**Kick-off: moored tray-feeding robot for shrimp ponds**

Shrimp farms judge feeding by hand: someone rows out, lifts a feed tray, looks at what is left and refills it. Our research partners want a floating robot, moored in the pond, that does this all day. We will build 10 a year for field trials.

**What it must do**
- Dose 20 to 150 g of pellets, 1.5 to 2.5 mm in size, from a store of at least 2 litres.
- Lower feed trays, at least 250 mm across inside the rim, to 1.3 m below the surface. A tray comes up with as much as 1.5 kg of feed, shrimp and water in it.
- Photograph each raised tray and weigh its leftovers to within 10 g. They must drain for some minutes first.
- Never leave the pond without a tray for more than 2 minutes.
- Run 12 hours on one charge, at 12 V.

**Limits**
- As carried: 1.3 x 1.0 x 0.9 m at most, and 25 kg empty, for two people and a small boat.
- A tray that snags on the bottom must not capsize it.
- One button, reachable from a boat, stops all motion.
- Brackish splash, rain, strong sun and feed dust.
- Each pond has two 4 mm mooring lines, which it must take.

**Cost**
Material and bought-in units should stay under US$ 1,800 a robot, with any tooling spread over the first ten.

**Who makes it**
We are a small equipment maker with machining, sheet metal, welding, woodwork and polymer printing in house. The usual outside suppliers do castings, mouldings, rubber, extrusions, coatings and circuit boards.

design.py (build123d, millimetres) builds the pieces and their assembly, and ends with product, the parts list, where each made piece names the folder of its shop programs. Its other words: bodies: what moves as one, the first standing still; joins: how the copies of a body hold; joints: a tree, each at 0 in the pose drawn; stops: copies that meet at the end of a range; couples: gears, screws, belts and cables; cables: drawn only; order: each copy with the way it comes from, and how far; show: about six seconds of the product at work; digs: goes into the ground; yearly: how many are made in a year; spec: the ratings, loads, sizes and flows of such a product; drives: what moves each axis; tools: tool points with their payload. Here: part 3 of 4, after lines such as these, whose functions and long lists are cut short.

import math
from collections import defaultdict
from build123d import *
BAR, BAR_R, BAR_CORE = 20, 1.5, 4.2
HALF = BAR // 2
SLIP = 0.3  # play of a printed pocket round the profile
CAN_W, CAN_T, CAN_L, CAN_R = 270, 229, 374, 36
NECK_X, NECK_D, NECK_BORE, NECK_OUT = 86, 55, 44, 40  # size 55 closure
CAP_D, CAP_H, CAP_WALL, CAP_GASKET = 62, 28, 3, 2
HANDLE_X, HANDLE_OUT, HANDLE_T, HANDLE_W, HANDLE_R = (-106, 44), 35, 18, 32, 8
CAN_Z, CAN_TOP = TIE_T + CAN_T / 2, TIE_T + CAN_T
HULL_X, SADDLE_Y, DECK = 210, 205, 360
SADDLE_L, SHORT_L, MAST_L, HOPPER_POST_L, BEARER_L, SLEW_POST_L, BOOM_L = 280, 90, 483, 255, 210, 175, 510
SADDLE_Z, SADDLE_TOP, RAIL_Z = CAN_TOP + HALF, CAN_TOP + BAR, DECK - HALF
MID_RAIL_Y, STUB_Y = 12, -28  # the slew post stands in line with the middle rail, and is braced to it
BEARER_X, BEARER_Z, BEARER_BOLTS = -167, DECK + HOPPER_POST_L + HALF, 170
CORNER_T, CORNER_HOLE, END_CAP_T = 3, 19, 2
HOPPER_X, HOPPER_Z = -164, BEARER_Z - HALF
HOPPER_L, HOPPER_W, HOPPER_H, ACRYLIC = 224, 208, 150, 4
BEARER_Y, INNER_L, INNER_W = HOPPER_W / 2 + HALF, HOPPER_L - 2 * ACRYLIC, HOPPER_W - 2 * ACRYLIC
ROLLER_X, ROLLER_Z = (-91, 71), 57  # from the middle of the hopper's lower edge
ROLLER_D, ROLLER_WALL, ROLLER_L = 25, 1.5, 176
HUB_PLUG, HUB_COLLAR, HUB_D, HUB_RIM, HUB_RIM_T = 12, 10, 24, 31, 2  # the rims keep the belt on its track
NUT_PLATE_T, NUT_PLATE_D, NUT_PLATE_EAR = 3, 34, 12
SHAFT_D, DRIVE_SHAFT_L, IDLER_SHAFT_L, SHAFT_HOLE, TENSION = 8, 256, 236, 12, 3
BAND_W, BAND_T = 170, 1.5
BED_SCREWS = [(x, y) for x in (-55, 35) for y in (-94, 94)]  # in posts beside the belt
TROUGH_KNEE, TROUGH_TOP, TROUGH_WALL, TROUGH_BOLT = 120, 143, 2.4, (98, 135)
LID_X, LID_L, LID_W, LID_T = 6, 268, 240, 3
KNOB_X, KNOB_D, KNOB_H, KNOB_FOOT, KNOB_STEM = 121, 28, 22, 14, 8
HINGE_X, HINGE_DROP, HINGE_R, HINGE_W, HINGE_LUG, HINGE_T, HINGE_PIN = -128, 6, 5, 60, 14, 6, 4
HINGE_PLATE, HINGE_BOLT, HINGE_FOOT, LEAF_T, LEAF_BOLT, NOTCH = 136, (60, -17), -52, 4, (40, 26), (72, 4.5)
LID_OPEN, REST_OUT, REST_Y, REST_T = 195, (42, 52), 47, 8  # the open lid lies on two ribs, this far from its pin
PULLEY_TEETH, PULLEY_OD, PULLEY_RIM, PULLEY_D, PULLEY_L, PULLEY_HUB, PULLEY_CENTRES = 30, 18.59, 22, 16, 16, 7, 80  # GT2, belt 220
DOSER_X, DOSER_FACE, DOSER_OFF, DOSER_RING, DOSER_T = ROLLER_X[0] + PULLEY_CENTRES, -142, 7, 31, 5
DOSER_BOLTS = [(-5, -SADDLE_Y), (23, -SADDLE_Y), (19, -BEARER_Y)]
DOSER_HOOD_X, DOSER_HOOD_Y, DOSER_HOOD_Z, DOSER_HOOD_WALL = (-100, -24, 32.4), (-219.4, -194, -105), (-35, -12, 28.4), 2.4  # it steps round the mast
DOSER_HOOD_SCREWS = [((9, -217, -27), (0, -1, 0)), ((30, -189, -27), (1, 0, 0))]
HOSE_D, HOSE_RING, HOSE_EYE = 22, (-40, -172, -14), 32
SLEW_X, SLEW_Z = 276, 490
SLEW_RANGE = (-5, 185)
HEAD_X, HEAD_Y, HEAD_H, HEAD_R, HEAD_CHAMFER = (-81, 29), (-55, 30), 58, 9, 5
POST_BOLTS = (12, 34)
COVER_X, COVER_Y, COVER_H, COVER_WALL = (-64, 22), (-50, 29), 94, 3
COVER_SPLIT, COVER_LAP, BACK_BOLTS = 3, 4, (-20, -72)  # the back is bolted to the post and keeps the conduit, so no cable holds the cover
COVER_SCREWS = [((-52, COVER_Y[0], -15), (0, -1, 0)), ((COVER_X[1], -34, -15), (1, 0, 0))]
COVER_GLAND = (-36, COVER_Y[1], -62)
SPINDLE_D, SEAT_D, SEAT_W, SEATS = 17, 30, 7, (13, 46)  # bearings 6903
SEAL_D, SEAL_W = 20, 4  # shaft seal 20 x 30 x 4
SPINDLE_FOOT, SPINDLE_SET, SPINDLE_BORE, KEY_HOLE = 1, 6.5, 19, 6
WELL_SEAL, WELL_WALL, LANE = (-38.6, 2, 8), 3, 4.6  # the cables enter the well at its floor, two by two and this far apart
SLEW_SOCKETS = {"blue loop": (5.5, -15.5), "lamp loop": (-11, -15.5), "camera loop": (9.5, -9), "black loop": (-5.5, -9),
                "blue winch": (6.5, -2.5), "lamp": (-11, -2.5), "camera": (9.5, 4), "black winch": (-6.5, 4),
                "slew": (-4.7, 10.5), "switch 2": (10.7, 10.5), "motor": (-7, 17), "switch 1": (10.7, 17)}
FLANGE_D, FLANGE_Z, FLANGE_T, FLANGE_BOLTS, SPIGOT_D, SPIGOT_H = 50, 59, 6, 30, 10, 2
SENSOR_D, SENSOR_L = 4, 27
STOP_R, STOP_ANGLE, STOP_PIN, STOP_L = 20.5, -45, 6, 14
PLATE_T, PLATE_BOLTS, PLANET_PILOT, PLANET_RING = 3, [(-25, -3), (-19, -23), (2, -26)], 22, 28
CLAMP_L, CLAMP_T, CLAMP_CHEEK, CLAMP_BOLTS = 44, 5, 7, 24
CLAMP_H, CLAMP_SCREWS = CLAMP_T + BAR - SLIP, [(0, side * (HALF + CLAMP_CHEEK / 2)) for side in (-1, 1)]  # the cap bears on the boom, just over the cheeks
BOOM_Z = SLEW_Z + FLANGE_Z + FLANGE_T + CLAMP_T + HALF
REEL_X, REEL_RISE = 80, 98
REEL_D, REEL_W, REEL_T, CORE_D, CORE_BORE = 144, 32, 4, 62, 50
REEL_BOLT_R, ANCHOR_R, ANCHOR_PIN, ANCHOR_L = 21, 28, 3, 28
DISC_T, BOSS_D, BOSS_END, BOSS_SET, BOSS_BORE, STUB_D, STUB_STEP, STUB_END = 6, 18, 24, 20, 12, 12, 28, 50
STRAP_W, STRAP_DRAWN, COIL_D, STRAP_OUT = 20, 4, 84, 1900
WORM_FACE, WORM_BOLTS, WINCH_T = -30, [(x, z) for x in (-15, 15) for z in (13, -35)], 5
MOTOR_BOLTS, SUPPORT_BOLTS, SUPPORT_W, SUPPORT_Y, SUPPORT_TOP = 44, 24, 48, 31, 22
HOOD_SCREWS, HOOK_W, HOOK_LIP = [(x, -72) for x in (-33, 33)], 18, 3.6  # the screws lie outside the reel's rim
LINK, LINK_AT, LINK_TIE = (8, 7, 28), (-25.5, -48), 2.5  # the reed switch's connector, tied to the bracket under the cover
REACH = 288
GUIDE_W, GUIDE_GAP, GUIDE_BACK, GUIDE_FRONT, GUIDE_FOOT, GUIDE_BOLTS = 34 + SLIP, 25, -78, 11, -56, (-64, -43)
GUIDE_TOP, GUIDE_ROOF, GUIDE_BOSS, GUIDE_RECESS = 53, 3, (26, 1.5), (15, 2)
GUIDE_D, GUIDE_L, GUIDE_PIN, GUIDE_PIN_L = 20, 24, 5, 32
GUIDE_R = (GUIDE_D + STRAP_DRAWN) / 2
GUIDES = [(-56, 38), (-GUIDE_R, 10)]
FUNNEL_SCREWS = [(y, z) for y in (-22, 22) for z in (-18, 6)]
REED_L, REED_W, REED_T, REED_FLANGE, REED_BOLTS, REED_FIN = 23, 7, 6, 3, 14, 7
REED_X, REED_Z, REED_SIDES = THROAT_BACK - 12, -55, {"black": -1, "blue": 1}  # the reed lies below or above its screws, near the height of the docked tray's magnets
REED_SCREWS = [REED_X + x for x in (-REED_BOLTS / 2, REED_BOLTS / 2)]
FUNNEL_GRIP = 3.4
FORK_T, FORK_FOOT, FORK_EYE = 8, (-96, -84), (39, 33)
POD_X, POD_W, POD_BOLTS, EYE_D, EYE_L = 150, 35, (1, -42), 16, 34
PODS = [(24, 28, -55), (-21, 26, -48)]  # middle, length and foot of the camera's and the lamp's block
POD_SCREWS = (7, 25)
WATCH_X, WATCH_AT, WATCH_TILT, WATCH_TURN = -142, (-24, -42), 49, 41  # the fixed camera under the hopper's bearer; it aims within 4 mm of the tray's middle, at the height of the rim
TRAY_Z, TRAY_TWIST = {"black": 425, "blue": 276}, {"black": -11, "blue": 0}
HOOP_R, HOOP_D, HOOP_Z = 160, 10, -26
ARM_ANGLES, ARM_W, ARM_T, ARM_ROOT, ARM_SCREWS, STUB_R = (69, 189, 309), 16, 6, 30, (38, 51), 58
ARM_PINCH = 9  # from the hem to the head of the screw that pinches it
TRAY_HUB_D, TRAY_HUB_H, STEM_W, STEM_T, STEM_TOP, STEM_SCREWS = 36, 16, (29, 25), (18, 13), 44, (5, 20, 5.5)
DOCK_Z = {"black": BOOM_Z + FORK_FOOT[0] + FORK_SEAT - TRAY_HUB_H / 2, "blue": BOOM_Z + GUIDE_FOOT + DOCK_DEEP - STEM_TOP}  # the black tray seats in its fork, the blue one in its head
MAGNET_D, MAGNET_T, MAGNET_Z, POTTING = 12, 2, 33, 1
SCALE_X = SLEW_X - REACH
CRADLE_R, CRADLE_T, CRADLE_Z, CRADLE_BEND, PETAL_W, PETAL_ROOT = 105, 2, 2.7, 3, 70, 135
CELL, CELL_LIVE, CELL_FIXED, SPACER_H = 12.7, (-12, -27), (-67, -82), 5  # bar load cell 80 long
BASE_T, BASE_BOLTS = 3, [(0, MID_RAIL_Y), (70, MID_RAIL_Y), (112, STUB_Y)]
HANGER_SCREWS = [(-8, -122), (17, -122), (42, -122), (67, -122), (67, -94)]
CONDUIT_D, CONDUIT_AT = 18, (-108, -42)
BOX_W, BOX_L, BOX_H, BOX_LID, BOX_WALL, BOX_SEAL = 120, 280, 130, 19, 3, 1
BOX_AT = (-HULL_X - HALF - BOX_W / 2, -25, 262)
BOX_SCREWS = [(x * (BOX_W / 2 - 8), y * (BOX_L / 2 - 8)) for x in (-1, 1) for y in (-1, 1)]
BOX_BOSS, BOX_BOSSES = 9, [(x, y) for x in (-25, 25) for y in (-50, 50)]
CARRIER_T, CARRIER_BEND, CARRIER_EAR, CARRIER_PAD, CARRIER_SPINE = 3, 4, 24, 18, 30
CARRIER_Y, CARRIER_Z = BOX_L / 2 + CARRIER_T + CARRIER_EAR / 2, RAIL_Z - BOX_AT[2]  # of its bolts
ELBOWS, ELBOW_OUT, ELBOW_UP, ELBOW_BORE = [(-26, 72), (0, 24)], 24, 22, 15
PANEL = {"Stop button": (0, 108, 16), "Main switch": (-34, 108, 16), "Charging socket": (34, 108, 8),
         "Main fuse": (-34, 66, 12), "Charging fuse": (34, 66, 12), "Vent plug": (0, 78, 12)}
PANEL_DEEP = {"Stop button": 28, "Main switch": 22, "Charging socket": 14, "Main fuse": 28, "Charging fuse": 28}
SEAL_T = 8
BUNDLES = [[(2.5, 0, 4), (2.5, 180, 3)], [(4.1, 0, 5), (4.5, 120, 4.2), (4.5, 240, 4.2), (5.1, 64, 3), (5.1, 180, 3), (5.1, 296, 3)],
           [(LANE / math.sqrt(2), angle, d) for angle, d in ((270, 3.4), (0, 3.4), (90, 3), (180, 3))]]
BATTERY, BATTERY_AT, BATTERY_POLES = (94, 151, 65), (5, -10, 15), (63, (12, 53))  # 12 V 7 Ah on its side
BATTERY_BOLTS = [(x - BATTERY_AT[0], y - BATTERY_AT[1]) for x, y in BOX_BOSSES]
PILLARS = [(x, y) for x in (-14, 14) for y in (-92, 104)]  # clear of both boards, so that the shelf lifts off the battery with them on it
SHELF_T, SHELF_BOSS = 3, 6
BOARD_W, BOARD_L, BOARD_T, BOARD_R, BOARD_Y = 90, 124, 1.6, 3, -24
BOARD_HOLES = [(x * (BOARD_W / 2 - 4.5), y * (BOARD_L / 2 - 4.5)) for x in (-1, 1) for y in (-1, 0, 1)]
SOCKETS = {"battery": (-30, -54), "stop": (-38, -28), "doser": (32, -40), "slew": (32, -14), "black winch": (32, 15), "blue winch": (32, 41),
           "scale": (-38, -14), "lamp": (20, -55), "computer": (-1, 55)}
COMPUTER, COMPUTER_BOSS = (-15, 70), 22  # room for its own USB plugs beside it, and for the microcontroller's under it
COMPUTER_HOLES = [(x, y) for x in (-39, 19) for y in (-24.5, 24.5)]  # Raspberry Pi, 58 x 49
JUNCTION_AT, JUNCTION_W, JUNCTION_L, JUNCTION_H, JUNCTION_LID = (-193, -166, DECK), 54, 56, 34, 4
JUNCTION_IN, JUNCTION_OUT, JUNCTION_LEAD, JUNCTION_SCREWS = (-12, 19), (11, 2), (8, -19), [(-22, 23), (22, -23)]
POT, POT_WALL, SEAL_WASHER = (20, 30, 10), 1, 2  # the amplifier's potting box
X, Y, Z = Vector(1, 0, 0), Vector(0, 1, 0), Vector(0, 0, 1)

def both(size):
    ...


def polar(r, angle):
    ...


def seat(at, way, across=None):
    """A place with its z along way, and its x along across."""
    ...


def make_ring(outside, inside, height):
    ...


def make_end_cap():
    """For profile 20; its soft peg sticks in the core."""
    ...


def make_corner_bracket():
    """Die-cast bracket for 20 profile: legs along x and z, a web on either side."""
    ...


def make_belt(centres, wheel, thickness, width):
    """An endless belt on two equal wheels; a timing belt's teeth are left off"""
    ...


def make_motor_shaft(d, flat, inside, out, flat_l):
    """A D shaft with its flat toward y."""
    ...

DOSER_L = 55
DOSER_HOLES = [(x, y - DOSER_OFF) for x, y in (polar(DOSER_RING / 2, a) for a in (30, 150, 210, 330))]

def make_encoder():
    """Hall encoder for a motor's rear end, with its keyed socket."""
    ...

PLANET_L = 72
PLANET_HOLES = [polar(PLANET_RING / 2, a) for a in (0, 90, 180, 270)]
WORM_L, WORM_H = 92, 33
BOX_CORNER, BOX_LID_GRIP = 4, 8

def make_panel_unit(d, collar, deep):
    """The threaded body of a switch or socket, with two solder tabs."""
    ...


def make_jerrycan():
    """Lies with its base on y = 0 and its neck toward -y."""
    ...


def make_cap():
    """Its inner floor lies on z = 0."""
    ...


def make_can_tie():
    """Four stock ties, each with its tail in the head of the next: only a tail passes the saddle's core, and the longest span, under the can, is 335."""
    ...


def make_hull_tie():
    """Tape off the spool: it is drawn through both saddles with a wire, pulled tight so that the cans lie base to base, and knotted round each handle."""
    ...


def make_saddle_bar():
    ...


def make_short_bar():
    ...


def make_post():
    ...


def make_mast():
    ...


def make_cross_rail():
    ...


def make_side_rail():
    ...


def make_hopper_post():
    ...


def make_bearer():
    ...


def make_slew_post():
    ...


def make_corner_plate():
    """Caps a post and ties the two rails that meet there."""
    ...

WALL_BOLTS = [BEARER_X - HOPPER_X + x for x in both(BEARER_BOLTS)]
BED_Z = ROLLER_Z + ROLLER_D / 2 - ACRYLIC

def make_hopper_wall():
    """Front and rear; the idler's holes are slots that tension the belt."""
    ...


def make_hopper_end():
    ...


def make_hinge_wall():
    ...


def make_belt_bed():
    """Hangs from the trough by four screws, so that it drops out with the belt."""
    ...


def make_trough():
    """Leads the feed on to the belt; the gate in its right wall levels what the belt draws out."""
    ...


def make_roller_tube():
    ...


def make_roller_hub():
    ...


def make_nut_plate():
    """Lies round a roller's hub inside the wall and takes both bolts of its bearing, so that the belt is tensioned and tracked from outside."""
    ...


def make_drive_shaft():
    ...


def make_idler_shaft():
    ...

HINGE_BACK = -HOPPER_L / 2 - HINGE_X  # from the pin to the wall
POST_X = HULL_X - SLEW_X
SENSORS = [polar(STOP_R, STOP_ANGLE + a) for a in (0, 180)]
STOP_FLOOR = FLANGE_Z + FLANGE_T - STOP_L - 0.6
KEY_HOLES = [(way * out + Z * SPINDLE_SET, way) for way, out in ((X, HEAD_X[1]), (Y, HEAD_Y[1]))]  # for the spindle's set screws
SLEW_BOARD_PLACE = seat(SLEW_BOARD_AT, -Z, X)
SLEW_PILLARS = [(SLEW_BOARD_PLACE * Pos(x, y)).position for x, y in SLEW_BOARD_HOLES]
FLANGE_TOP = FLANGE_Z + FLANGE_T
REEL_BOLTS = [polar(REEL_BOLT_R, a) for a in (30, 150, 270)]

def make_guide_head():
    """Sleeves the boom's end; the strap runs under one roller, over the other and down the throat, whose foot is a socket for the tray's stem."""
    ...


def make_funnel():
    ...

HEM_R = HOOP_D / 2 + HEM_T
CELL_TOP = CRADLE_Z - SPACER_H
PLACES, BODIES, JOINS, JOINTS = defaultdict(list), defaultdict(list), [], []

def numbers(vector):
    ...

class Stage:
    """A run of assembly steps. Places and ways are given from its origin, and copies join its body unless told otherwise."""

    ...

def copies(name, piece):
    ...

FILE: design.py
def build_frame(raft):
    sides, under = (-1, 1), DECK - BAR
    for sx, sy in ((-1, -1), (1, -1), (1, 1), (-1, 1)):
        corner = raft.at(Pos(sx * HULL_X, sy * SADDLE_Y))
        saddle = corner.aside()
        saddle.bar("Saddle bar", (-SADDLE_L / 2, 0, SADDLE_Z), X, Z)
        upright = saddle.bar("Mast" if sx < 0 else "Post", (0, 0, SADDLE_TOP), Z, Z)
        if sx < 0:
            JOINS.append([saddle.put("End cap", Pos(0, 0, SADDLE_TOP + MAST_L), Z), upright, "press"])
        for side in sides:
            saddle.bracket((side * HALF, 0, SADDLE_TOP), X * side, Z)
            saddle.bar("Short bar", (0, side * HALF, SADDLE_Z), Y * side, Y * side)
            saddle.bracket((-side * HALF, side * HALF, SADDLE_Z), -X * side, Y * side)
        # each saddle meets the rail that the one before it carries, and takes the next
        back, on = (X * -sx, Y * -sy) if sx != sy else (Y * -sy, X * -sx)
        corner.fit(f"saddle {len(PLACES['Saddle bar'])}", saddle, -back, 2 * BAR)
        corner.bar("Cross rail" if on.X else "Side rail", on * HALF + Z * RAIL_Z, on, Z)
        corner.bracket(on * HALF + Z * under, on, -Z)
        if (sx, sy) != (-1, -1):
            corner.bracket(back * HALF + Z * under, back, -Z)
        if sx > 0:
            spots = [way * CORNER_HOLE + Z * DECK for way in (back, on)]
            for at, way in zip(spots, (back, on)):
                corner.slot_nuts([at], Z, way)
            corner.put("Corner plate", seat((0, 0, DECK), Z, on), Z)
            corner.slot_screws(spots, Z, CORNER_T)
    raft.bracket((-HULL_X, HALF - SADDLE_Y, under), Y, -Z)
    inner = HULL_X - HALF
    raft.bar("Cross rail", (-inner, MID_RAIL_Y, RAIL_Z), X, Z)
    for side in sides:
        raft.bracket((side * inner, MID_RAIL_Y + HALF, RAIL_Z), -X * side, Y)
    raft.bar("Post", (inner, STUB_Y, RAIL_Z), -X, Z)
    raft.bracket((inner, STUB_Y - HALF, RAIL_Z), -X, -Y)
    raft.bar("Slew post", (HULL_X, MID_RAIL_Y, DECK), Z, Z)
    for way in (-Y, Y, -X):
        raft.bracket(Vector(HULL_X, MID_RAIL_Y, DECK) + way * HALF, way, Z)
    raft.bar("Short bar", (-HULL_X, BOX_AT[1], under - SHORT_L), Z, -X)  # the enclosure leans on it
    for way in (-Y, Y):
        raft.bracket(Vector(-HULL_X, BOX_AT[1], under) + way * HALF, way, -Z)
    for side in sides:
        raft.bar("Hopper post", (-HULL_X, side * BEARER_Y, DECK), Z, Z)
        raft.bracket((-HULL_X, side * (BEARER_Y - HALF), DECK), -Y * side, Z)
        raft.bar("Bearer", (BEARER_X - BEARER_L / 2, side * BEARER_Y, BEARER_Z), X, Z)
        raft.bracket((-inner, side * BEARER_Y, HOPPER_Z), X, -Z)
    raft.bar("Short bar", (-inner, -SADDLE_Y, BEARER_Z), X, Z)
    raft.bracket((-inner, -SADDLE_Y, HOPPER_Z), X, -Z)


def build_hulls(raft):
    """The cans lie base to base, with their caps toward the middle of the raft."""
    for x, turns in ((-HULL_X, (Rot(), Rot(180, 0, 0))), (HULL_X, (Rot(0, 180, 0), Rot(0, 0, 180)))):
        hull, cans = raft.at(Pos(x, 0, CAN_Z)), []
        for turn, y in zip(turns, both(2 * SADDLE_Y)):
            can, mouth = hull.aside(turn), Vector(NECK_X, -CAN_L - NECK_OUT, 0)
            cans.append(can.put("Jerrycan"))
            can.drive("Cap gasket", [mouth], -Y)
            can.drive("Cap", [mouth - Y * CAP_GASKET], -Y)
            hull.fit(cans[-1].lower(), can, -Z, BAR)
            tie = hull.put("Can tie", Pos(0, y), in_place="tied")
            saddle = min(BODIES["raft"], key=lambda c: (PLACES["Saddle bar"][int(c[-1]) - 1].position - Vector(x - SADDLE_L / 2, y, 0)).length if c.startswith("Saddle bar") else math.inf)
            JOINS.extend([[tie, cans[-1], "tie"], [tie, saddle, "tie"]])
        tie = hull.put("Hull tie", in_place="tied")
        JOINS.extend([tie, can, "tie"] for can in cans)


def build_scale(raft):
    scale = raft.at(Pos(SCALE_X, 0, DECK))
    bench = scale.aside(Pos(0, 0, -BAR))
    bench.put("Scale base", Pos(0, 0, -BASE_T))
    bench.put("Conduit hanger", Pos(0, 0, -BASE_T), -Z)
    bench.drive("Tapping screw 9.5", HANGER_SCREWS, Z)
    bench.put("Scale spacer", Pos(0, CELL_LIVE[0] + CELL_FIXED[1]) * Rot(0, 0, 180), Z)
    bench.put("Load cell", Pos(0, 0, CELL_TOP + BAR), Z)
    bench.drive("Screw M4x20", [(0, y, -BASE_T) for y in CELL_FIXED], -Z)
    spots = [(x, y, -BAR) for x, y in BASE_BOLTS]
    scale.slot_nuts(spots, -Z, X)
    scale.fit("scale", bench, -Z, BAR)
    scale.slot_screws(spots, -Z, BASE_T)
    scale.put("Scale spacer", Pos(0, 0, CELL_TOP), Z)
    scale.put("Cradle", Pos(0, 0, CRADLE_Z), Z)
    scale.drive("Screw M4x16", [(0, y, CRADLE_Z + CRADLE_T) for y in CELL_LIVE], Z)


BOARD_AT = Vector(BATTERY_AT) + (0, BOARD_Y, BATTERY[2] + SHELF_T + SHELF_BOSS)
COMPUTER_AT = Vector(BATTERY_AT) + (*COMPUTER, BATTERY[2] + SHELF_T + COMPUTER_BOSS)
POT_PLACE = seat((0, JUNCTION_L / 2 - 2, 21), -Y, Z)
ASKEW = Vector(-1, 1, -1)  # no conduit runs this way, so a cable's angle in a conduit is counted from it


def build_electrics(raft):
    box = raft.at(Pos(BOX_AT))
    bench, ears = box.aside(), [(BOX_W / 2, y, CARRIER_Z) for y in both(2 * CARRIER_Y)]
    bench.put("Enclosure")
    bench.put("Enclosure carrier", Pos(0, 0, -CARRIER_T), -Z, BOX_H)
    bench.drive("Screw M4x10", [(x, y, -CARRIER_T) for x, y in BOX_SCREWS], -Z)
    box.slot_nuts(ears, -X, Y)
    box.fit("enclosure", bench, -X, 30)
    box.slot_screws(ears, -X, CARRIER_T)
    for (x, z), name, seal in zip(ELBOWS, ("Conduit elbow", "Trunk elbow"), ("Hose seal", "Trunk seal")):
        elbow = box.drive(name, [(x, -BOX_L / 2, z)], -Y, 12, across=X)[0]
        box.drive("Lock nut M20", [(x, BOX_WALL - BOX_L / 2, z)], Y, 10, across=Z)
        JOINS.append([box.put(seal, seat((x, 10 - BOX_L / 2, z), -Y, (-Y).cross(ASKEW)), Y, 10), elbow, "press"])
    for name, (x, z, d) in PANEL.items():
        place = seat((x, BOX_L / 2, z), Y, X)
        box.step([box.copy(part, place) for part in ([name, "Stop head"] if name == "Stop button" else [name])], Y, 40)
        box.drive(f"Panel nut M{d}", [(x, BOX_L / 2 - BOX_WALL, z)], -Y, 35, across=Z)
    inside = box.at(Pos(BATTERY_AT))
    inside.put("Battery cradle", way=Z, travel=BOX_H)
    inside.drive("Screw M4x8", [(x, y, BOX_BOSS + 3 - BATTERY_AT[2]) for x, y in BATTERY_BOLTS], Z, BOX_H)
    inside.put("Battery", way=Z, travel=BOX_H)
    inside.put("Board shelf", Pos(0, 0, BATTERY[2]), Z, BOX_H)
    inside.drive("Tapping screw 9.5", [(x, y, BATTERY[2] + SHELF_T) for x, y in PILLARS], Z, BOX_H)
    box.put("Controller board", Pos(BOARD_AT), Z, BOX_H)
    box.drive("Tapping screw 9.5", [BOARD_AT + (x, y, BOARD_T) for x, y in BOARD_HOLES], Z, BOX_H)
    box.put("Computer", Pos(COMPUTER_AT), Z, BOX_H)
    box.drive("Tapping screw 6.5", [COMPUTER_AT + (x, y, 1.4) for x, y in COMPUTER_HOLES], Z, BOX_H)
    box.put("Enclosure seal", Pos(0, 0, BOX_H), Z)
    box.put("Enclosure lid", Pos(0, 0, BOX_H + BOX_SEAL), Z)
    box.drive("Screw M4x16", [(x, y, BOX_H + BOX_SEAL + BOX_LID_GRIP) for x, y in BOX_SCREWS], Z)

    junction, foot = raft.at(Pos(JUNCTION_AT)), [(-HULL_X - JUNCTION_AT[0], 0, 0)]
    bench = junction.aside()
    case = bench.put("Junction box")
    bench.drive("Lead gland", [JUNCTION_LEAD], -Z, across=X)
    bench.drive("Lead gland nut", [(*JUNCTION_LEAD, 3)], Z, JUNCTION_H, across=X)
    junction.slot_nuts(foot, Z, Y)
    junction.fit("junction box", bench, Z, 40)
    junction.drive("Sealing washer", [Vector(foot[0]) + Z * 3], Z, JUNCTION_H)
    junction.slot_screws(foot, Z, 3 + SEAL_WASHER)
    for at, out, wall, across, way, seal in ((Vector(-JUNCTION_W / 2, *JUNCTION_IN), -X, 2, Z, X, "Trunk seal"), (Vector(JUNCTION_OUT), -Z, 3, Y, -Z, "Slew seal")):
        junction.put("Lock nut M20", seat(at - out * wall, -out, across), Z, JUNCTION_H)
        gland = junction.drive("Conduit gland", [at], out, 40, across=across)[0]
        start = at - out * (10 - SEAL_T / 2) - way * SEAL_T / 2
        JOINS.append([junction.put(seal, seat(start, way, way.cross(ASKEW)), path=[junction.way(-out * (SEAL_T + 1)), junction.way(Z * JUNCTION_H)]), gland, "press"])
    potted = junction.aside(POT_PLACE)
    pot = potted.put("Potting box")
    amplifier = potted.put("Amplifier", Pos(0, 0, POT_WALL), Z)
    potting = potted.put("Amplifier potting", Pos(0, 0, POT_WALL), in_place="poured")
    junction.fit("amplifier", potted, Z, JUNCTION_H)
    JOINS.extend([[potting, pot, "glue"], [potting, amplifier, "glue"], [pot, case, "glue"]])  # the box sticks on foam tape
    junction.put("Junction seal", Pos(0, 0, JUNCTION_H), Z)
    junction.put("Junction lid", Pos(0, 0, JUNCTION_H + BOX_SEAL), Z)
    junction.drive("Tapping screw 13", [(x, y, JUNCTION_H + BOX_SEAL + JUNCTION_LID) for x, y in JUNCTION_SCREWS], Z)


def build_tray(raft, colour, x):
    tray = raft.aside(Pos(x, 0, TRAY_Z[colour]) * Rot(0, 0, TRAY_TWIST[colour]), f"{colour} tray")
    hub = tray.put("Tray hub")
    for side in (-1, 1):
        mouth = Vector(side * (STEM_T[1] / 2 - POTTING), 0, MAGNET_Z)
        JOINS.append([tray.drive("Magnet", [mouth - X * side * MAGNET_T], X * side, 6)[0], hub, "glue"])  # both poles the same way: 3.2 mT or more along the reed when docked
        JOINS.append([tray.put("Potting", seat(mouth, X * side), in_place="poured"), hub, "glue"])
    for angle in ARM_ANGLES:
        arm = tray.at(Rot(0, 0, angle))
        arm.put("Tray arm", way=X, travel=12)
        arm.drive("Tapping screw 13", [(r, 0, ARM_T) for r in ARM_SCREWS], Z)
        if angle == ARM_ANGLES[0]:
            rim = tray.aside(Pos(0, 0, HOOP_Z))
            rim.put("Hoop", Rot(0, 0, angle))
            JOINS.append([rim.put("Hem", in_place="wound"), rim.put("Net", way=Z, travel=50), "sew"])  # the tape is folded over the hoop as it is sewn
            arm.fit(f"{colour} rim", rim, -X, 14)
    for angle in ARM_ANGLES:
        tray.at(Rot(0, 0, angle)).drive("Tapping screw 9.5", [(HOOP_R + HEM_R + ARM_PINCH, 0, HOOP_Z)], X, 12)
    tray.drive("Tapping screw 13", [(-STEM_SCREWS[2], y, STEM_SCREWS[1]) for y in both(2 * STEM_SCREWS[0])], -X)
    raft.fit(f"{colour} tray", tray, Z if colour == "black" else X, 60)


SLEW = Pos(SLEW_X, 0, SLEW_Z)

def build_slew(raft):
    unit = raft.aside(SLEW)
    head, (low, high) = unit.put("Slew head"), SEATS
    JOINS.extend([insert, head, "press"] for insert in unit.drive("Insert M3", PLATE_BOLTS, -Z))
    for x, y in SENSORS:
        JOINS.append([unit.put("Inductive switch", Pos(x, y, STOP_FLOOR - 0.2 - SENSOR_L), -Z, HEAD_H), head, "glue"])
    rings = []
    for z, way in ((low, -Z), (high, Z)):
        rings.append([unit.copy("Bearing outer ring", Pos(0, 0, z)), unit.copy("Bearing inner ring", Pos(0, 0, z), "boom")])
        unit.step(rings[-1], way)
    JOINS.append([unit.put("Shaft seal", Pos(0, 0, HEAD_H - SEAL_W), Z), head, "press"])
    turning = unit.aside(body="boom")
    spindle = turning.put("Spindle")
    JOINS.append([turning.put("Dowel 6x14", Pos(*SENSORS[0], FLANGE_TOP - STOP_L), Z), spindle, "press"])
    for outer, inner in rings:
        JOINS.extend([[outer, head, "press"], [inner, spindle, "glue"]])  # a drop of retaining compound, against fretting
    unit.fit("spindle", turning, Z, FLANGE_TOP)
    unit.put("Circlip", Pos(0, 0, low - 1), -Z, 12, "boom")
    motor = unit.aside(Pos(0, 0, -PLATE_T))
    motor.step([motor.copy("Slew motor"), motor.copy("Slew encoder", Pos(0, 0, -PLANET_L)), motor.copy("Slew motor shaft", Rot(0, 0, -90), "boom")])
    motor.put("Motor plate", way=Z)
    motor.drive("Screw M3x8", [(x, y, PLATE_T) for x, y in PLANET_HOLES], Z)
    unit.fit("slew motor", motor, -Z, 30)
    unit.drive("Screw M3x8", [(x, y, -PLATE_T) for x, y in PLATE_BOLTS], -Z)
    for (at, way), shaft in zip(KEY_HOLES, (SHAFT_D / 2 - 1, SHAFT_D / 2)):  # one on the shaft's flat, one square to it
        unit.drive("Set screw M5x5", [way * (shaft + 5) + Z * SPINDLE_SET], way, 30, "boom")
        JOINS.append([unit.drive("Sealing plug", [at], way, 10)[0], head, "press"])
    JOINS.append([unit.put("Boom seal", seat(Vector(WELL_SEAL) + Y * SEAL_T, -Y, (-Y).cross(ASKEW)), path=[unit.way(Y * SEAL_T), unit.way(-Z * 25)]), head, "press"])
    unit.put("Slew board", SLEW_BOARD_PLACE, -Z, PLANET_L)
    unit.drive("Tapping screw 9.5", [at - Z * BOARD_T for at in SLEW_PILLARS], -Z)
    unit.put("Boom clamp", Pos(0, 0, FLANGE_TOP), Z, body="boom")
    unit.drive("Sunk screw M5x10", [(x, 0, FLANGE_TOP + CLAMP_T) for x in both(FLANGE_BOLTS)], Z, body="boom")
    post, rear = raft.at(SLEW), raft.aside(SLEW)
    rear.put("Slew back")
    gland = rear.drive("Conduit gland", [COVER_GLAND], Y, across=X)[0]
    rear.drive("Lock nut M20", [Vector(COVER_GLAND) - Y * COVER_WALL], -Y, 10, across=X)
    JOINS.append([rear.put("Slew seal", seat(Vector(COVER_GLAND) + Y * (SEAL_T - 10), -Y, (-Y).cross(ASKEW)), -Y, 10), gland, "press"])
    spots = [(POST_X, MID_RAIL_Y + HALF, z) for z in BACK_BOLTS]
    post.slot_nuts(spots, Y, Z)
    post.fit("slew back", rear, Z, SLEW_POST_L)
    post.slot_screws(spots, Y, COVER_Y[1] - MID_RAIL_Y - HALF)
    spots = [(POST_X - HALF, MID_RAIL_Y, z) for z in POST_BOLTS]
    post.slot_nuts(spots, -X, Z)
    post.fit("slew unit", unit, Z, COVER_H + HEAD_H)
    post.slot_screws(spots, -X, POST_X - HALF - HEAD_X[0])
    post.put("Slew cover", way=-Y, travel=COVER_H)
    for at, way in COVER_SCREWS:
        post.drive("Tapping screw 9.5", [at], Vector(way))
    post.hinge("slew", "raft", "boom", (0, 0, HEAD_H), Z, range=list(SLEW_RANGE), after=DOCKED)


HALVES = {"black": Pos(SLEW_X, 0, BOOM_Z) * Rot(0, 0, 180), "blue": Pos(SLEW_X, 0, BOOM_Z)}
STRAP_R = (COIL_D + STRAP_DRAWN) / 2
FEED = math.radians(STRAP_R)  # mm of strap for a degree of the reel; the coil's radius really falls from 42 to 35 as it pays out
DOCKED = {f"{colour} winch": round((z - DOCK_Z[colour]) / FEED, 2) for colour, z in TRAY_Z.items()}
TIE_X, LOOP_TIE = REACH + GUIDE_BACK - 6, 30  # these ties grip the cables too, which are drawn beside them
LINK_PLACE = Pos(LINK_AT[0], WORM_FACE, LINK_AT[1])
REED_PLACES = {colour: seat((REED_X, REED_T / 2, REED_Z), -Y, X * side) for colour, side in REED_SIDES.items()}


def build_winch(half, colour):
    winch, body = half.at(Pos(REEL_X, 0, REEL_RISE)), f"{colour} reel"
    spots = [(x, -HALF, -REEL_RISE) for x in both(MOTOR_BOLTS)]
    winch.slot_nuts(spots, -Y, X)
    bracket = winch.put("Winch bracket", way=-Y)
    winch.slot_screws(spots, -Y, -HALF - WORM_FACE)
    face = seat((0, WORM_FACE, 0), Y, -X)
    parts = [winch.copy("Winch motor", face), winch.copy("Winch encoder", seat((0, WORM_FACE - WORM_H / 2, -WORM_L), Z, -Y)), winch.copy("Winch motor shaft", face, body)]
    winch.step(parts, -Y)
    winch.drive("Screw M4x10", [(x, WORM_FACE + WINCH_T, z) for x, z in WORM_BOLTS], Y)
    link = winch.put("Reed connector", LINK_PLACE, -Y)
    tie = winch.put("Connector tie", LINK_PLACE, in_place="tied")
    JOINS.extend([tie, held, "tie"] for held in (link, bracket))
    reel = winch.aside(seat((0, 0, 0), Y, -X), body)
    reel.put("Reel hub")
    for turn in (Rot(), Rot(180, 0, 0)):
        side = reel.at(turn * Pos(0, 0, -REEL_W / 2))
        flange = side.put("Reel half", way=-Z, travel=60)
        side.drive("Cap screw M3x20", REEL_BOLTS, -Z)
        if turn == Rot():
            reel.put("Dowel 3x28", Pos(ANCHOR_R, 0, -ANCHOR_L / 2), Z)
    JOINS.append([reel.put("Strap coil", Pos(0, 0, -STRAP_W / 2), in_place="wound"), flange, "linked"])
    winch.fit(body, reel, Y, 40)
    winch.drive("Set screw M4x5", [(0, -BOSS_SET, 8)], Z, body=body)
    spots = [(x, HALF, -REEL_RISE) for x in both(SUPPORT_BOLTS)]
    winch.slot_nuts(spots, Y, X)
    winch.put("Reel support", way=Y, travel=50)
    winch.slot_screws(spots, Y, WINCH_T)
    winch.flange_bearing((0, SUPPORT_Y + WINCH_T, 0), Y, -X, body, WINCH_T)
    winch.hinge(f"{colour} winch", "boom", body, (0, 0, 0), Y, range=[DOCKED[f"{colour} winch"], round(DOCKED[f"{colour} winch"] + STRAP_OUT / FEED)],
                **({"after": {"blue winch": DOCKED["blue winch"], "slew": 180}} if colour == "black" else {}))


def build_head(half, colour):
    end, name = half.at(Pos(REACH, 0, 0)), colour.capitalize()
    front = Y if colour == "black" else -Y
    drawn_up = Pos(-front * SLIP / 2)  # the screws draw the sleeve against the boom, and leave its play at the rear
    bench = end.aside(drawn_up)
    head = bench.put(f"{name} head")
    bench.put(f"{name} funnel", way=X)
    bench.drive("Tapping screw 9.5", [(GUIDE_FRONT - FUNNEL_GRIP, y, z) for y, z in FUNNEL_SCREWS], -X, 11)
    bench.put("Reed switch", REED_PLACES[colour], -Y)
    bench.drive("Tapping screw 9.5", [(x, REED_T / 2 - REED_FLANGE, REED_Z) for x in REED_SCREWS], -Y)
    for (x, z), roller, way in zip(GUIDES, ("upper", "lower"), (-X, Z)):
        roller = f"{colour} {roller} roller"
        bench.put("Guide roller", seat((x, 0, z), Y), way, 40, roller)
        JOINS.append([bench.put("Dowel 5x32", seat((x, -GUIDE_PIN_L / 2, z), Y), Y, 40), head, "glue"])
        bench.hinge(roller, "boom", roller, (x, 0, z), Y)
    spots, grip = [front * HALF + X * x for x in GUIDE_BOLTS], round((GUIDE_W - BAR - SLIP) / 2)
    end.slot_nuts(spots, front, X)
    end.fit(f"{colour} head", bench, X, 60)
    if colour == "black":
        end.put("Docking fork", drawn_up, -Z)
    end.slot_screws(spots, front, grip + FORK_T if colour == "black" else grip - GUIDE_RECESS[1])
    JOINS.append([half.put("Boom tie", seat((TIE_X, 0, 0), X, Y), in_place="tied"), "Boom-1", "tie"])
    JOINTS.append({"name": f"{colour} strap", "type": "cord", "on": "boom", "moves": f"{colour} tray", "at": end.point((0, 0, GUIDES[-1][1])), "axis": [0, 0, -1],
                   "range": [TRAY_Z[colour] - DOCK_Z[colour] + out for out in (0, STRAP_OUT)]})


def build_boom(raft):
    bench = raft.aside(body="boom")
    middle = bench.at(HALVES["blue"])
    middle.bar("Boom", (-BOOM_L / 2, 0, 0), X, Z)
    for colour, place in HALVES.items():
        build_winch(bench.at(place), colour)
        build_head(bench.at(place), colour)
        JOINS.append([bench.at(place).put("Boom tie", seat((LOOP_TIE, 0, 0), X, Y), in_place="tied"), "Boom-1", "tie"])
    pods = bench.at(HALVES["black"] * Pos(POD_X, 0, -HALF))
    spots = [(x, 0, 0) for x in POD_BOLTS]
    pods.slot_nuts(spots, -Z, X)
    mount = pods.put("Sensor mount", way=-Z)
    pods.slot_screws(spots, -Z, 5)
    for name, (x, _, foot) in zip(("Camera", "Lamp"), PODS):
        JOINS.extend([insert, mount, "press"] for insert in pods.drive("Insert M3", [(x, POD_W / 2, foot + z) for z in POD_SCREWS], Y))
        pods.put(name, Pos(x, 0, foot - 2), -Z, 40)
        pods.drive("Screw M3x10", [(x, EYE_D / 2 + 10, foot + z) for z in POD_SCREWS], Y)
    spots = [(x, -HALF, 0) for x in both(CLAMP_BOLTS)]
    middle.slot_nuts(spots, -Y, X)
    raft.fit("boom", bench, Z, 150)
    middle = raft.at(HALVES["blue"], "boom")
    middle.slot_screws(spots, -Y, CLAMP_CHEEK)
    middle.put("Clamp cap", Pos(0, 0, HALF), -Y, 60)
    middle.drive("Tapping screw 13", [(x, y, HALF + CLAMP_T) for x, y in CLAMP_SCREWS], Z)
    for place in HALVES.values():  # the covers go on last, once the leads are plugged in
        winch = raft.at(place * Pos(REEL_X, 0, REEL_RISE), "boom")
        winch.put("Winch cover", path=[winch.way(Z * (HOOK_LIP + 0.4)), winch.way(-Y * 60)])
        winch.drive("Tapping screw 13", [(x, WORM_FACE + WINCH_T, z) for x, z in HOOD_SCREWS], Y)


HOPPER = Pos(HOPPER_X, 0, HOPPER_Z)
DOSER = HOPPER * Pos(DOSER_X, 0, ROLLER_Z)
PULLEY_Y = DOSER_FACE + 7
WATCH = Pos(WATCH_X, -BEARER_Y, HOPPER_Z) * Rot(0, 0, WATCH_TURN)
WATCH_LOOK = Vector(math.sin(math.radians(WATCH_TILT)), 0, -math.cos(math.radians(WATCH_TILT)))
WATCH_LENS = Vector(WATCH_AT[0], 0, WATCH_AT[1]) + WATCH_LOOK * (EYE_L - 20)


def build_doser(raft):
    doser = raft.at(DOSER)
    spots = [(x, y, BAR - ROLLER_Z) for x, y in DOSER_BOLTS]
    doser.slot_nuts(spots, Z, X)
    doser.put("Doser bracket", way=Z)
    doser.slot_screws(spots, Z, DOSER_T)
    face = seat((0, DOSER_FACE, 0), Y, -Z)
    doser.step([doser.copy("Doser motor", face), doser.copy("Doser encoder", face * Pos(0, -DOSER_OFF, -DOSER_L) * Rot(0, 0, 180)),
                doser.copy("Doser motor shaft", seat((0, DOSER_FACE, 0), Y, -X), "doser shaft")], -Y, 25)
    doser.drive("Screw M3x8", [(-x, DOSER_FACE + DOSER_T, z) for z, x in DOSER_HOLES], Y)
    doser.drive("Motor pulley", [(0, PULLEY_Y, 0)], Y, body="doser shaft", across=-X)
    doser.drive("Set screw M3x4", [(0, PULLEY_Y + PULLEY_HUB / 2, 6.5)], Z, body="doser shaft")
    doser.drive("Tapping screw 6.5", [Vector(HOSE_RING) + (4, 0, HOSE_EYE / 2)], Z)
    doser.hinge("doser", "raft", "doser shaft", (0, DOSER_FACE, 0), Y)
    watch = raft.at(WATCH)
    raft.slot_nuts([WATCH.position], -Z, X)
    holder = watch.put("Camera holder", way=-Z)
    watch.slot_screws([(0, 0, 0)], -Z, 5)
    JOINS.append([watch.put("Camera", seat(WATCH_LENS, -WATCH_LOOK), WATCH_LOOK, 25), holder, "glue"])


def build_hopper(raft):
    box = raft.aside(HOPPER)
    walls = [box.put("Hopper wall", seat((0, HOPPER_W / 2, 0), -Y, X))]
    ends = [box.put("Hinge wall", seat((-HOPPER_L / 2, 0, 0), X, Y), -Y), box.put("Hopper end", seat((INNER_L / 2, 0, 0), X, Y), -Y)]
    walls.append(box.put("Hopper wall", seat((0, -INNER_W / 2, 0), -Y, X), -Y))
    JOINS.extend([wall, end, "glue"] for wall in walls for end in ends)
    conveyor = box.aside()
    conveyor.put("Conveyor band", seat((ROLLER_X[0], 0, ROLLER_Z), -Y, X))
    rollers = dict(zip(("drive roller", "idler roller"), ROLLER_X))
    for body, x in rollers.items():
        roller = conveyor.at(Pos(x, 0, ROLLER_Z), body)
        tube = roller.put("Roller tube", seat((0, -ROLLER_L / 2, 0), Y), Y, HOPPER_W)
        for side in (-1, 1):
            JOINS.append([roller.drive("Roller hub", [Y * side * ROLLER_L / 2], Y * side, across=X * side)[0], tube, "glue"])
    conveyor.put("Belt bed", Pos(0, 0, BED_Z), Y, HOPPER_W)
    for side in (-1, 1):
        conveyor.drive("Nut plate", [(x, side * (INNER_W / 2 - NUT_PLATE_T), ROLLER_Z) for x in ROLLER_X], Y * side, across=Z)
    box.fit("conveyor", conveyor, -Z, ROLLER_Z + BAR)
    for (body, x), name, length in zip(rollers.items(), ("Drive shaft", "Idler shaft"), (DRIVE_SHAFT_L, IDLER_SHAFT_L)):
        roller = box.at(Pos(x, 0, ROLLER_Z))
        roller.put(name, seat((0, IDLER_SHAFT_L / 2, 0), -Y), -Y, length, body)
        roller.drive("Set screw M4x5", [(0, y, -SHAFT_D / 2 - 5) for y in both(ROLLER_L + HUB_COLLAR)], -Z, ROLLER_Z, body)
        for side in (-1, 1):
            roller.flange_bearing(Y * side * HOPPER_W / 2, Y * side, Z * math.copysign(1, side * x), body)
        roller.hinge(body, "raft", body, (0, 0, 0), Y)
    driven = box.at(Pos(ROLLER_X[0], PULLEY_Y, ROLLER_Z), "drive roller")
    driven.put("Roller pulley", seat((0, 0, 0), Y, -X), -Y)
    driven.drive("Set screw M3x4", [(0, PULLEY_HUB / 2, SHAFT_D / 2 + 4)], Z)
    box.put("Trough", way=Z, travel=HOPPER_H)
    for side in (-1, 1):
        at = Vector(TROUGH_BOLT[0], side * HOPPER_W / 2, TROUGH_BOLT[1])
        box.drive("Screw M3x12", [at], Y * side)
        box.drive("Lock nut M3", [at - Y * side * (ACRYLIC + TROUGH_WALL)], -Y * side, across=Z)
    box.drive("Tapping screw 13", [(x, y, BED_Z) for x, y in BED_SCREWS], -Z, BED_Z)
    hinge = box.at(Pos(HINGE_X, 0, HOPPER_H - HINGE_DROP))
    block_copy = hinge.put("Hinge block", way=-X)
    hinge.drive("Screw M4x20", [(HINGE_BACK - HINGE_T, y, HINGE_BOLT[1]) for y in both(2 * HINGE_BOLT[0])], -X)
    for name, deep in (("Washer M4", TROUGH_WALL), ("Lock nut M4", TROUGH_WALL + 0.8)):
        hinge.drive(name, [(HINGE_BACK + ACRYLIC + deep, y, HINGE_BOLT[1]) for y in both(2 * HINGE_BOLT[0])], X)
    lid = hinge.aside(body="lid")
    lid.put("Hinge leaf")
    lid.put("Lid", Pos(-HINGE_X, 0, HINGE_DROP), Z)
    lid.drive("Screw M4x16", [(LEAF_BOLT[0], y, HINGE_DROP + LID_T) for y in both(2 * LEAF_BOLT[1])], Z)
    for name, deep in (("Washer M4", LEAF_T), ("Lock nut M4", LEAF_T + 0.8)):
        lid.drive(name, [(LEAF_BOLT[0], y, HINGE_DROP - deep) for y in both(2 * LEAF_BOLT[1])], -Z)
    lid.drive("Screw M4x8", [(KNOB_X - HINGE_X, 0, HINGE_DROP)], -Z)
    lid.put("Knob", Pos(KNOB_X - HINGE_X, 0, HINGE_DROP + LID_T), Z)
    hinge.fit("lid", lid, Z, 30)
    JOINS.append([hinge.put("Dowel 4x60", seat((0, -HINGE_W / 2, 0), Y), Y, HINGE_W + 2), block_copy, "glue"])
    hinge.hinge("lid", "raft", "lid", (0, 0, 0), -Y, range=[0, LID_OPEN])
    raft.fit("hopper", box, Z, 60)
    for side in (-1, 1):
        wall = raft.at(HOPPER * Pos(0, side * INNER_W / 2, HALF))
        wall.drive("Screw M5x35", [(x, side * (ACRYLIC + BAR), 0) for x in WALL_BOLTS], Y * side, 37)
        for x in WALL_BOLTS:
            wall.reach_in("Large washer M5", (x, 0, 0), -Y * side, 25, -Z)
            wall.reach_in("Lock nut M5", (x, -side, 0), -Y * side, 25, -Z)
    raft.put("Timing belt", HOPPER * seat((ROLLER_X[0], PULLEY_Y + (PULLEY_HUB + PULLEY_L) / 2, ROLLER_Z), -Y, X), in_place="wound")  # slipped over the pulleys, and tensioned by sliding the motor's bracket
    hood = raft.at(DOSER)
    hood.put("Doser hood", way=Z, travel=60)  # once the motor's lead is plugged in
    for at, way in DOSER_HOOD_SCREWS:
        hood.drive("Tapping screw 9.5", [Vector(at) + Vector(way) * DOSER_HOOD_WALL], Vector(way))


RAFT = Stage()
build_frame(RAFT)
build_hulls(RAFT)
build_scale(RAFT)
build_electrics(RAFT)
build_slew(RAFT)
build_tray(RAFT, "black", SCALE_X)
build_boom(RAFT)
build_tray(RAFT, "blue", SLEW_X + REACH)
build_doser(RAFT)
build_hopper(RAFT)


# ================================================================ Cables and straps
def on(place, *spots, body="raft"):
    """Points of a cable, given from a place; a point may come with the cable's way there."""
    stage = Stage(place)
    return [[body, stage.point(s[0]), stage.way(Vector(s[1]).normalized())] if len(tuple(s)) == 2 else [body, stage.point(s), None] for s in spots]


def back(run):
    return [[body, at, way and numbers(-Vector(way))] for body, at, way in run[::-1]]


def cable(d, finish, *runs):
    """Where no way is given, the cable points from the spot before to the one after."""
    spots = sum(runs, [])
    near = [(spots[max(k - 1, 0)][1], spots[min(k + 1, len(spots) - 1)][1]) for k in range(len(spots))]
    return {"d": d, "finish": finish, "through": [[body, at, way or numbers((Vector(b) - Vector(a)).normalized())] for (body, at, way), (a, b) in zip(spots, near)]}


def strand(run, place):
    """A cable at its place of a bundle, in a conduit that follows this run."""
    (u, v), out = polar(*place[:2]), []
    for body, at, way in run:
        side = Vector(way).cross(ASKEW).normalized()
        out.append([body, numbers(Vector(at) + side * u + Vector(way).cross(side) * v), way])
    return out


def conduit(d, finish, *runs):
    CABLES.append(cable(d, finish, *runs))
    return CABLES[-1]["through"]


def elbow(k):
    """From inside the enclosure to the foot of an elbow's conduit."""
    return on(BOX * Pos(ELBOWS[k][0], -BOX_L / 2, ELBOWS[k][1]), ((0, 12, 0), -Y), ((0, 12 - ELBOW_OUT, 0), -Y), ((0, -ELBOW_OUT, ELBOW_UP - 8), Z))


def socket(name, *spots):
    """Up out of a socket of the controller, and on through these points of the enclosure."""
    at = BOARD_AT + (*SOCKETS[name], BOARD_T)
    return on(BOX, (at + Z * 6, Z), at + (0, -6, 26) if spots[0][1] < at.Y else at + (0, 6, 26), *spots)


def slew_socket(name):
    """Down out of a socket of the slew board."""
    return on(SLEW * SLEW_BOARD_PLACE * Pos(*SLEW_SOCKETS[name], BOARD_T), (Z * 6, Z), (Z * 9, Z))


def amplifier_tag(side):
    return on(JUNCTION * POT_PLACE, ((2, -side * 9.5, POT_WALL + 7), -Z))


def panel_tag(name, side=0):
    x, z, d = PANEL[name]
    return on(BOX, ((x + side * d / 4, BOX_L / 2 - PANEL_DEEP[name] - 5, z), Y))


def pole(k):
    return on(BOX * Pos(BATTERY_AT), ((-BATTERY[0] / 2 - 5, BATTERY_POLES[0] + 4, BATTERY_POLES[1][k]), Y))


def strap(colour, y):
    """Off the coil, under one roller, over the other, and down to the tray's stem."""
    centres = [Vector(REEL_X, y, REEL_RISE), *[Vector(REACH + x, y, z) for x, z in GUIDES]]
    radii, spots = (STRAP_R, -GUIDE_R, GUIDE_R), []
    for k in (0, 1):
        span = centres[k + 1] - centres[k]
        slope = math.atan2(span.Z, span.X) + math.asin((radii[k + 1] - radii[k]) / span.length)
        way, up = Vector(math.cos(slope), 0, math.sin(slope)), Vector(-math.sin(slope), 0, math.cos(slope))
        spots += [(centres[n] + up * radii[n], way) for n in (k, k + 1)]
    spots.append(((REACH, y, GUIDES[-1][1]), -Z))
    x = SCALE_X if colour == "black" else SLEW_X + REACH
    stem = on(Pos(x, 0, TRAY_Z[colour]) * Rot(0, 0, TRAY_TWIST[colour] + 180 * (colour == "black")), ((0, y, STEM_SCREWS[1] + 4), -Z), body=f"{colour} tray")
    return cable(STRAP_DRAWN, "black fabric", on(HALVES[colour], *spots, body="boom"), stem)


BOX, JUNCTION, WORLD, BLACK, GREY = Pos(BOX_AT), Pos(JUNCTION_AT), Location(), "black rubber", "#85838f plastic"
CABLES = [strap(colour, k * STRAP_DRAWN) for colour in HALVES for k in range(-2, 3)]  # each strap is webbing 20 x 1, folded fourfold in the stem's slot; it is drawn as five strands side by side

HOSE = conduit(HOSE_D, GREY, elbow(0)[-1:], on(WORLD, (-308, -188, 415), (-325, -175, 475), (-317, -172, 548), (-297, -172, 607), (-262, -172, 646)), on(DOSER * Pos(HOSE_RING), ((0, 0, 0), X), ((8, 0, 0), X)))
RISER = conduit(CONDUIT_D, GREY, elbow(1)[-1:], on(WORLD, ((-280, -189, 322), Z)), on(JUNCTION * Pos(-JUNCTION_W / 2, *JUNCTION_IN), ((-17, 0, 0), X), ((-6, 0, 0), X)))
# The black conduit is drilled at its lowest point, so that it stays empty
SWEEP = conduit(CONDUIT_D, BLACK, on(JUNCTION * Pos(*JUNCTION_OUT), ((0, 0, -6), -Z), ((0, 0, -17), -Z)), on(WORLD, ((-125, -146, 303), (1, 0.3, 0))),
                on(Pos(SCALE_X, CONDUIT_AT[0], DECK + CONDUIT_AT[1]), ((20, 0, 0), X), ((36, 0, 0), X)), on(WORLD, (110, -90, 318), (179, -51, 318), ((236, 34, 318), (0.25, 1, 0)), ((244, 102, 373), Z)),
                on(SLEW * Pos(COVER_GLAND), ((0, 24, 0), -Y), ((0, 6, 0), -Y)))
TO_JUNCTION = elbow(1)[:2] + RISER + on(JUNCTION * Pos(-JUNCTION_W / 2, *JUNCTION_IN), ((10, 0, 0), X))
TRUNK = TO_JUNCTION + on(JUNCTION, ((-2, -6, 23), (1, 0.6, 0)), ((*JUNCTION_OUT, 10), -Z)) + SWEEP + on(SLEW * Pos(COVER_GLAND), ((0, -11, 0), -Y))
DOWN_FRONT = (10, -113, 108), (6, -119, 52)
SLEW_PLUG = on(SLEW, ((0, -13.5, -PLATE_T - PLANET_L - 9.8), Y))

# battery, fuses, switches and computer
CABLES += [cable(2.6, "red plastic", pole(1), on(BOX, (-42, 84, 67)), panel_tag("Main fuse", -1)),
           cable(2.6, "red plastic", back(panel_tag("Main fuse", 1)), on(BOX, (-30, 99, 72), (-32, 104, 88), (-38, 103, 103)), panel_tag("Main switch", -1)),
           cable(2.6, "red plastic", socket("battery", (-38, -20, 122), (-28, 85, 120)), panel_tag("Main switch", 1)),
           cable(2.6, BLACK, back(pole(0)), on(BOX, (-51, 20, 32), (-51, -30, 60), (-50, -48, 105)), back(socket("battery", (-42, -58, 122)))),
           cable(1.8, "red plastic", back(panel_tag("Main fuse", 1)), on(BOX, (-26, 92, 62), (0, 82, 60), (28, 88, 63)), panel_tag("Charging fuse", -1)),
           cable(1.8, "red plastic", back(panel_tag("Charging fuse", 1)), on(BOX, (39, 99, 72), (36, 106, 88), (32, 110, 104)), panel_tag("Charging socket", -1)),
           cable(1.8, BLACK, pole(0), on(BOX, (-40, 80, 30), (30, 80, 40), (48, 104, 70), (40, 110, 102)), panel_tag("Charging socket", 1)),
           *[cable(1.8, "yellow plastic", socket("stop", (side * 4 - 8, 70, 122)), panel_tag("Stop button", side)) for side in (-1, 1)],
           cable(3, BLACK, socket("computer", (6, 34, 132)), on(BOX * Pos(COMPUTER_AT), ((-25, -24.5, 10), -Z)))]
# doser and fixed camera
CABLES += [cable(4, BLACK, socket("doser", (-28, -116, 102)), strand(elbow(0)[:2] + HOSE, BUNDLES[0][0]), on(DOSER, (-20, -188, -5), ((DOSER_OFF - 13.5, DOSER_FACE - DOSER_L - 9.8, 0), X))),
           cable(3, BLACK, on(BOX * Pos(COMPUTER_AT), ((42.5, -19, 12), X)), on(BOX, (52, 36, 120), (44, 0, 130), (-10, -100, 126), (-34, -118, 96)), strand(elbow(0)[:2] + HOSE, BUNDLES[0][1]),
                 on(DOSER, (-24, -156, -20), (-24, -146, -50), (-7, -146, -72)), on(WATCH, (WATCH_LENS - WATCH_LOOK * EYE_L, WATCH_LOOK)))]
# scale; the load cell's lead drips below its gland
CABLES += [cable(3, BLACK, socket("scale", *DOWN_FRONT), strand(TO_JUNCTION, BUNDLES[1][5]), on(JUNCTION, (-10, 1, 19)), amplifier_tag(-1)),
           cable(3, BLACK, on(Pos(SCALE_X, 0, DECK), ((0, CELL_FIXED[1] - 5, CELL_TOP - CELL / 2), -Y), (-30, -112, -8), (-105, -150, -18)),
                 on(JUNCTION * Pos(JUNCTION_LEAD), ((20, 3, -36), (-1, -0.3, 0)), ((0, 0, -16), Z), ((0, 0, 6), Z)), on(JUNCTION, (16, -13, 22), (19, -2, 27), (13, 8, 26)), amplifier_tag(1))]
# from the enclosure to the slew board, and from there to the slew motor and its two switches
TRUNK_ENDS = {**{name: socket(name, *DOWN_FRONT) for name in ("slew", "blue winch", "black winch")},
              "camera": on(BOX * Pos(COMPUTER_AT), ((42.5, -1, 12), X)) + on(BOX, (52, 54, 126), (46, 0, 122), *DOWN_FRONT), "lamp": socket("lamp", *DOWN_FRONT)}
CABLES += [cable(place[2], BLACK, start, strand(TRUNK, place), back(slew_socket(name))) for (name, start), place in zip(TRUNK_ENDS.items(), BUNDLES[1])]
CABLES.append(cable(4, BLACK, slew_socket("motor"), on(SLEW, (-37, -38, -64), ((-14, -38, -83), (1, 0, -0.2))), SLEW_PLUG))
for k, ((x, y), round_motor) in enumerate(zip(SENSORS, ([(13, -22, -32), (2, -32, -50), ((-12, -34, -53), -X)], [(-17, 13, -44), (-22, 1, -68), (-22, -18, -68)])), 1):
    CABLES.append(cable(3, BLACK, on(SLEW, ((x, y, STOP_FLOOR - 0.2 - SENSOR_L), -Z), ((x, y, -PLATE_T - 3), -Z), *round_motor), back(slew_socket(f"switch {k}"))))

# The four boom cables are drag-chain cable with a PUR jacket, rated for 5 million bends at 7.5 diameters. Each lies in a lane of its own on the well's floor, rises in half a turn,
# and winds back on the spindle's flange: the winch cables (3.4) turn at R 29 and the others (3) at R 25, which is 8.4 diameters or more.
# They are not taped together. All have the same ratio between lane and flange, so their bends roll side by side, by 80 degrees while the boom turns by 190.
LOOP_TURN, LOOP_RATIO = 183, 1.36
LOOPS = dict(zip(("black", "blue", "camera", "lamp"), BUNDLES[2]))


def to_boom(name):
    """One of the boom cables: from the slew board through the head's sealing insert, and round its loop."""
    start, (x, y, z) = slew_socket(f"{name} loop"), WELL_SEAL
    plug = Vector(start[-1][1]) - SLEW.position
    inward, upward = [round(v, 1) for v in polar(LOOPS[name][0], LOOPS[name][1] - 45)]
    x, z, r = x + inward, z + upward, 12.3 + math.copysign(2, upward)
    rear, lane, flange, top = y + SEAL_T + r, -x, -x / LOOP_RATIO, HEAD_H + 2 if upward > 0 else FLANGE_TOP - 1.8
    rising = on(SLEW, (((3 * plug.X + x) / 4, (plug.Y + rear) / 2, plug.Z - (rear - plug.Y) / 2), ((x - plug.X) / 2, rear - plug.Y, 0)), ((x, rear, plug.Z), Z),
                ((x, rear, z - r), Z), ((x, y + SEAL_T, z), -Y), ((x, y, z), -Y))
    low, high, ahead = Vector(*polar(lane, LOOP_TURN), z), Vector(*polar(flange, LOOP_TURN), top), Vector(polar(1, LOOP_TURN + 90))
    up, bend = (high - low).normalized(), (high - low).length / 2
    loop = [((low + high) / 2 + (ahead * s - up * c) * bend, ahead * c + up * s) for c, s in (polar(1, a) for a in range(0, 181, 45))]
    wound = [((*polar(flange, a), top), (*polar(1, a - 90), 0)) for a in (145, 105, 70)]
    return start + rising + on(SLEW, *loop, wound[0]) + on(SLEW, *wound[1:], body="boom")


def turn_back(y, foot, top, end):
    """From the tie on the blue half, up and back behind the clamp to the black half."""
    x, r = LOOP_TIE - 2, (top - foot) / 2
    return on(HALVES["blue"], ((x, y, foot), (1, -0.2, 0)), ((x + r, y - 1, foot + r), Z), ((x, 20, top), -X), ((-16, 21, end), (-1, 0, -0.2)), body="boom")


# winches: eight cores, of which six end in the encoder's plug and a pair in the reed switch's connector
WINCH_PLUG = ((REEL_X - 13.5, WORM_FACE - WORM_H / 2, REEL_RISE - WORM_L - 9.8), X)
WINCH_FORK = Vector(WINCH_PLUG[0]) - X * 6
WINCH_WAY, REED_WAY = [[((REEL_X - 34, y, z), -Y) for y in (WORM_FACE + WINCH_T + 1, WORM_FACE - 2)] for z in (-7, -2.5)]
TO_WINCH = {"black": turn_back(23, -14, 7, -4) + on(HALVES["black"], ((LOOP_TIE + 5, -13, -7), X), body="boom"),
            "blue": on(HALVES["blue"], ((23, 14.5, -16.6), (1, -1.5, 0)), (LOOP_TIE + 4, 0, -16), (44, -12, -11.5), body="boom")}
for colour, place in HALVES.items():
    link = place * Pos(REEL_X, 0, REEL_RISE) * LINK_PLACE * Pos(0, -LINK[1] / 2)
    CABLES.append(cable(LOOPS[colour][2], BLACK, to_boom(colour), TO_WINCH[colour], on(place, *WINCH_WAY, (WINCH_FORK, X), WINCH_PLUG, body="boom")))
    CABLES.append(cable(1.8, BLACK, on(place, (WINCH_PLUG[0], -X), (WINCH_FORK + Z * 2, (-1, 0, 1)), body="boom"),
                        on(link, ((-1, -16, -LINK[2]), Z), ((0, -16, LINK[2] / 2), Z), ((0, -8, LINK[2] / 2 + 8), Y), ((0, 0, LINK[2] / 2), -Z), body="boom")))
    groove = [((x, 0, HALF - 3), X) for x in (REEL_X - 16, BOOM_L / 2 - 4)]
    drop = [((BOOM_L / 2 + 1.5, 0, z), -Z) for z in (2, -HALF - 6)]
    reed = Vector(REACH + REED_X - REED_L / 2, 0, REED_Z + REED_SIDES[colour] * REED_W)
    CABLES.append(cable(2.6, BLACK, on(link, ((0, 0, -LINK[2] / 2), -Z), ((0, -3, -LINK[2] / 2 - 18), -Z), body="boom"), back(on(place, *REED_WAY, body="boom")),
                        on(place, (REEL_X - 35, -14, 9), ((REEL_X - 36, -5, HALF + 4), (0.2, 1, 0)), *groove, *drop, (reed + (-13, 0, 12), -Z), (reed, X), body="boom")))
# boom camera and lamp
for name, turn, (y, z), (x, _, foot) in zip(("camera", "lamp"), ((17, -20, 14, 10), (23, -19, 11, 4)), ((-21, -19), (-17.5, -15)), PODS):
    past, top = -POD_W / 2 - 4, foot - HALF - 2 + EYE_L
    along = [((LOOP_TIE, y, turn[3] - 11), (1, 0, -2)), ((REEL_X - 32, y, z), X), ((REEL_X, y, z), X), ((104, past, z), X)]
    into_pod = [((POD_X + x - 9, past, z), X), ((POD_X + x, -POD_W / 2 + 6, top + 9), Y), ((POD_X + x, 0, top), -Z)]
    CABLES.append(cable(3, BLACK, to_boom(name), turn_back(*turn), on(HALVES["black"], *along, *into_pod, body="boom")))

# the mooring lines, from their knots on two cans' handles as far as the water
CABLES.append(cable(4, "white fabric", on(Pos(-HULL_X, -CAN_L - HANDLE_OUT, CAN_Z), ((-60, 2, -HANDLE_W / 2), -Z), (-84, 0, -72), ((-145, 2, 2 - CAN_Z), (-1, 0, 0)), ((-203, -17, 2 - CAN_Z), (-1, -0.6, 0)))))

CABLES.append(cable(4, "white fabric", on(Pos(HULL_X, CAN_L + HANDLE_OUT, CAN_Z), ((60, -2, HANDLE_W / 2), (0.3, 1, 0)), (95, 75, -20), (160, 90, -85), ((240, 80, 2 - CAN_Z), (1, -0.3, 0)))))


if __name__ == "__main__":
    head, funnel, encoder, shaft = make_guide_head(), make_funnel(), make_encoder(), make_motor_shaft
    fuse = make_panel_unit(12, 10, PANEL_DEEP["Main fuse"])
    assembly = Compound(children=[
        *copies("Jerrycan", make_jerrycan()),  # Jerrycan
        *copies("Cap", make_cap()),  # Cap
        *copies("Cap gasket", make_ring(NECK_D - 0.5, NECK_BORE, CAP_GASKET / 0.8)),  # Cap gasket
        *copies("Can tie", make_can_tie()),  # Can tie
        *copies("Hull tie", make_hull_tie()),  # Hull tie
        *copies("Saddle bar", make_saddle_bar()),  # Saddle bar
        *copies("Short bar", make_short_bar()),  # Short bar
        *copies("Post", make_post()),  # Post
        *copies("Mast", make_mast()),  # Mast
        *copies("End cap", make_end_cap()),  # End cap
        *copies("Cross rail", make_cross_rail()),  # Cross rail
        *copies("Side rail", make_side_rail()),  # Side rail
        *copies("Hopper post", make_hopper_post()),  # Hopper post
        *copies("Bearer", make_bearer()),  # Bearer
        *copies("Slew post", make_slew_post()),  # Slew post
        *copies("Corner plate", make_corner_plate()),  # Corner plate
        *copies("Corner bracket", make_corner_bracket()),  # Corner bracket
        *copies("Hopper wall", make_hopper_wall()),  # Hopper wall
        *copies("Hopper end", make_hopper_end()),  # Hopper end
        *copies("Hinge wall", make_hinge_wall()),  # Hinge wall
        *copies("Belt bed", make_belt_bed()),  # Belt bed
        *copies("Trough", make_trough()),  # Trough
        *copies("Conveyor band", make_belt(ROLLER_X[1] - ROLLER_X[0], ROLLER_D, BAND_T, BAND_W)),  # Conveyor band
        *copies("Roller tube", make_roller_tube()),  # Roller tube
        *copies("Roller hub", make_roller_hub()),  # Roller hub
        *copies("Nut plate", make_nut_plate()),  # Nut plate
        *copies("Drive shaft", make_drive_shaft()),  # Drive shaft
        *copies("Idler shaft", make_idler_shaft()),  # Idler shaft
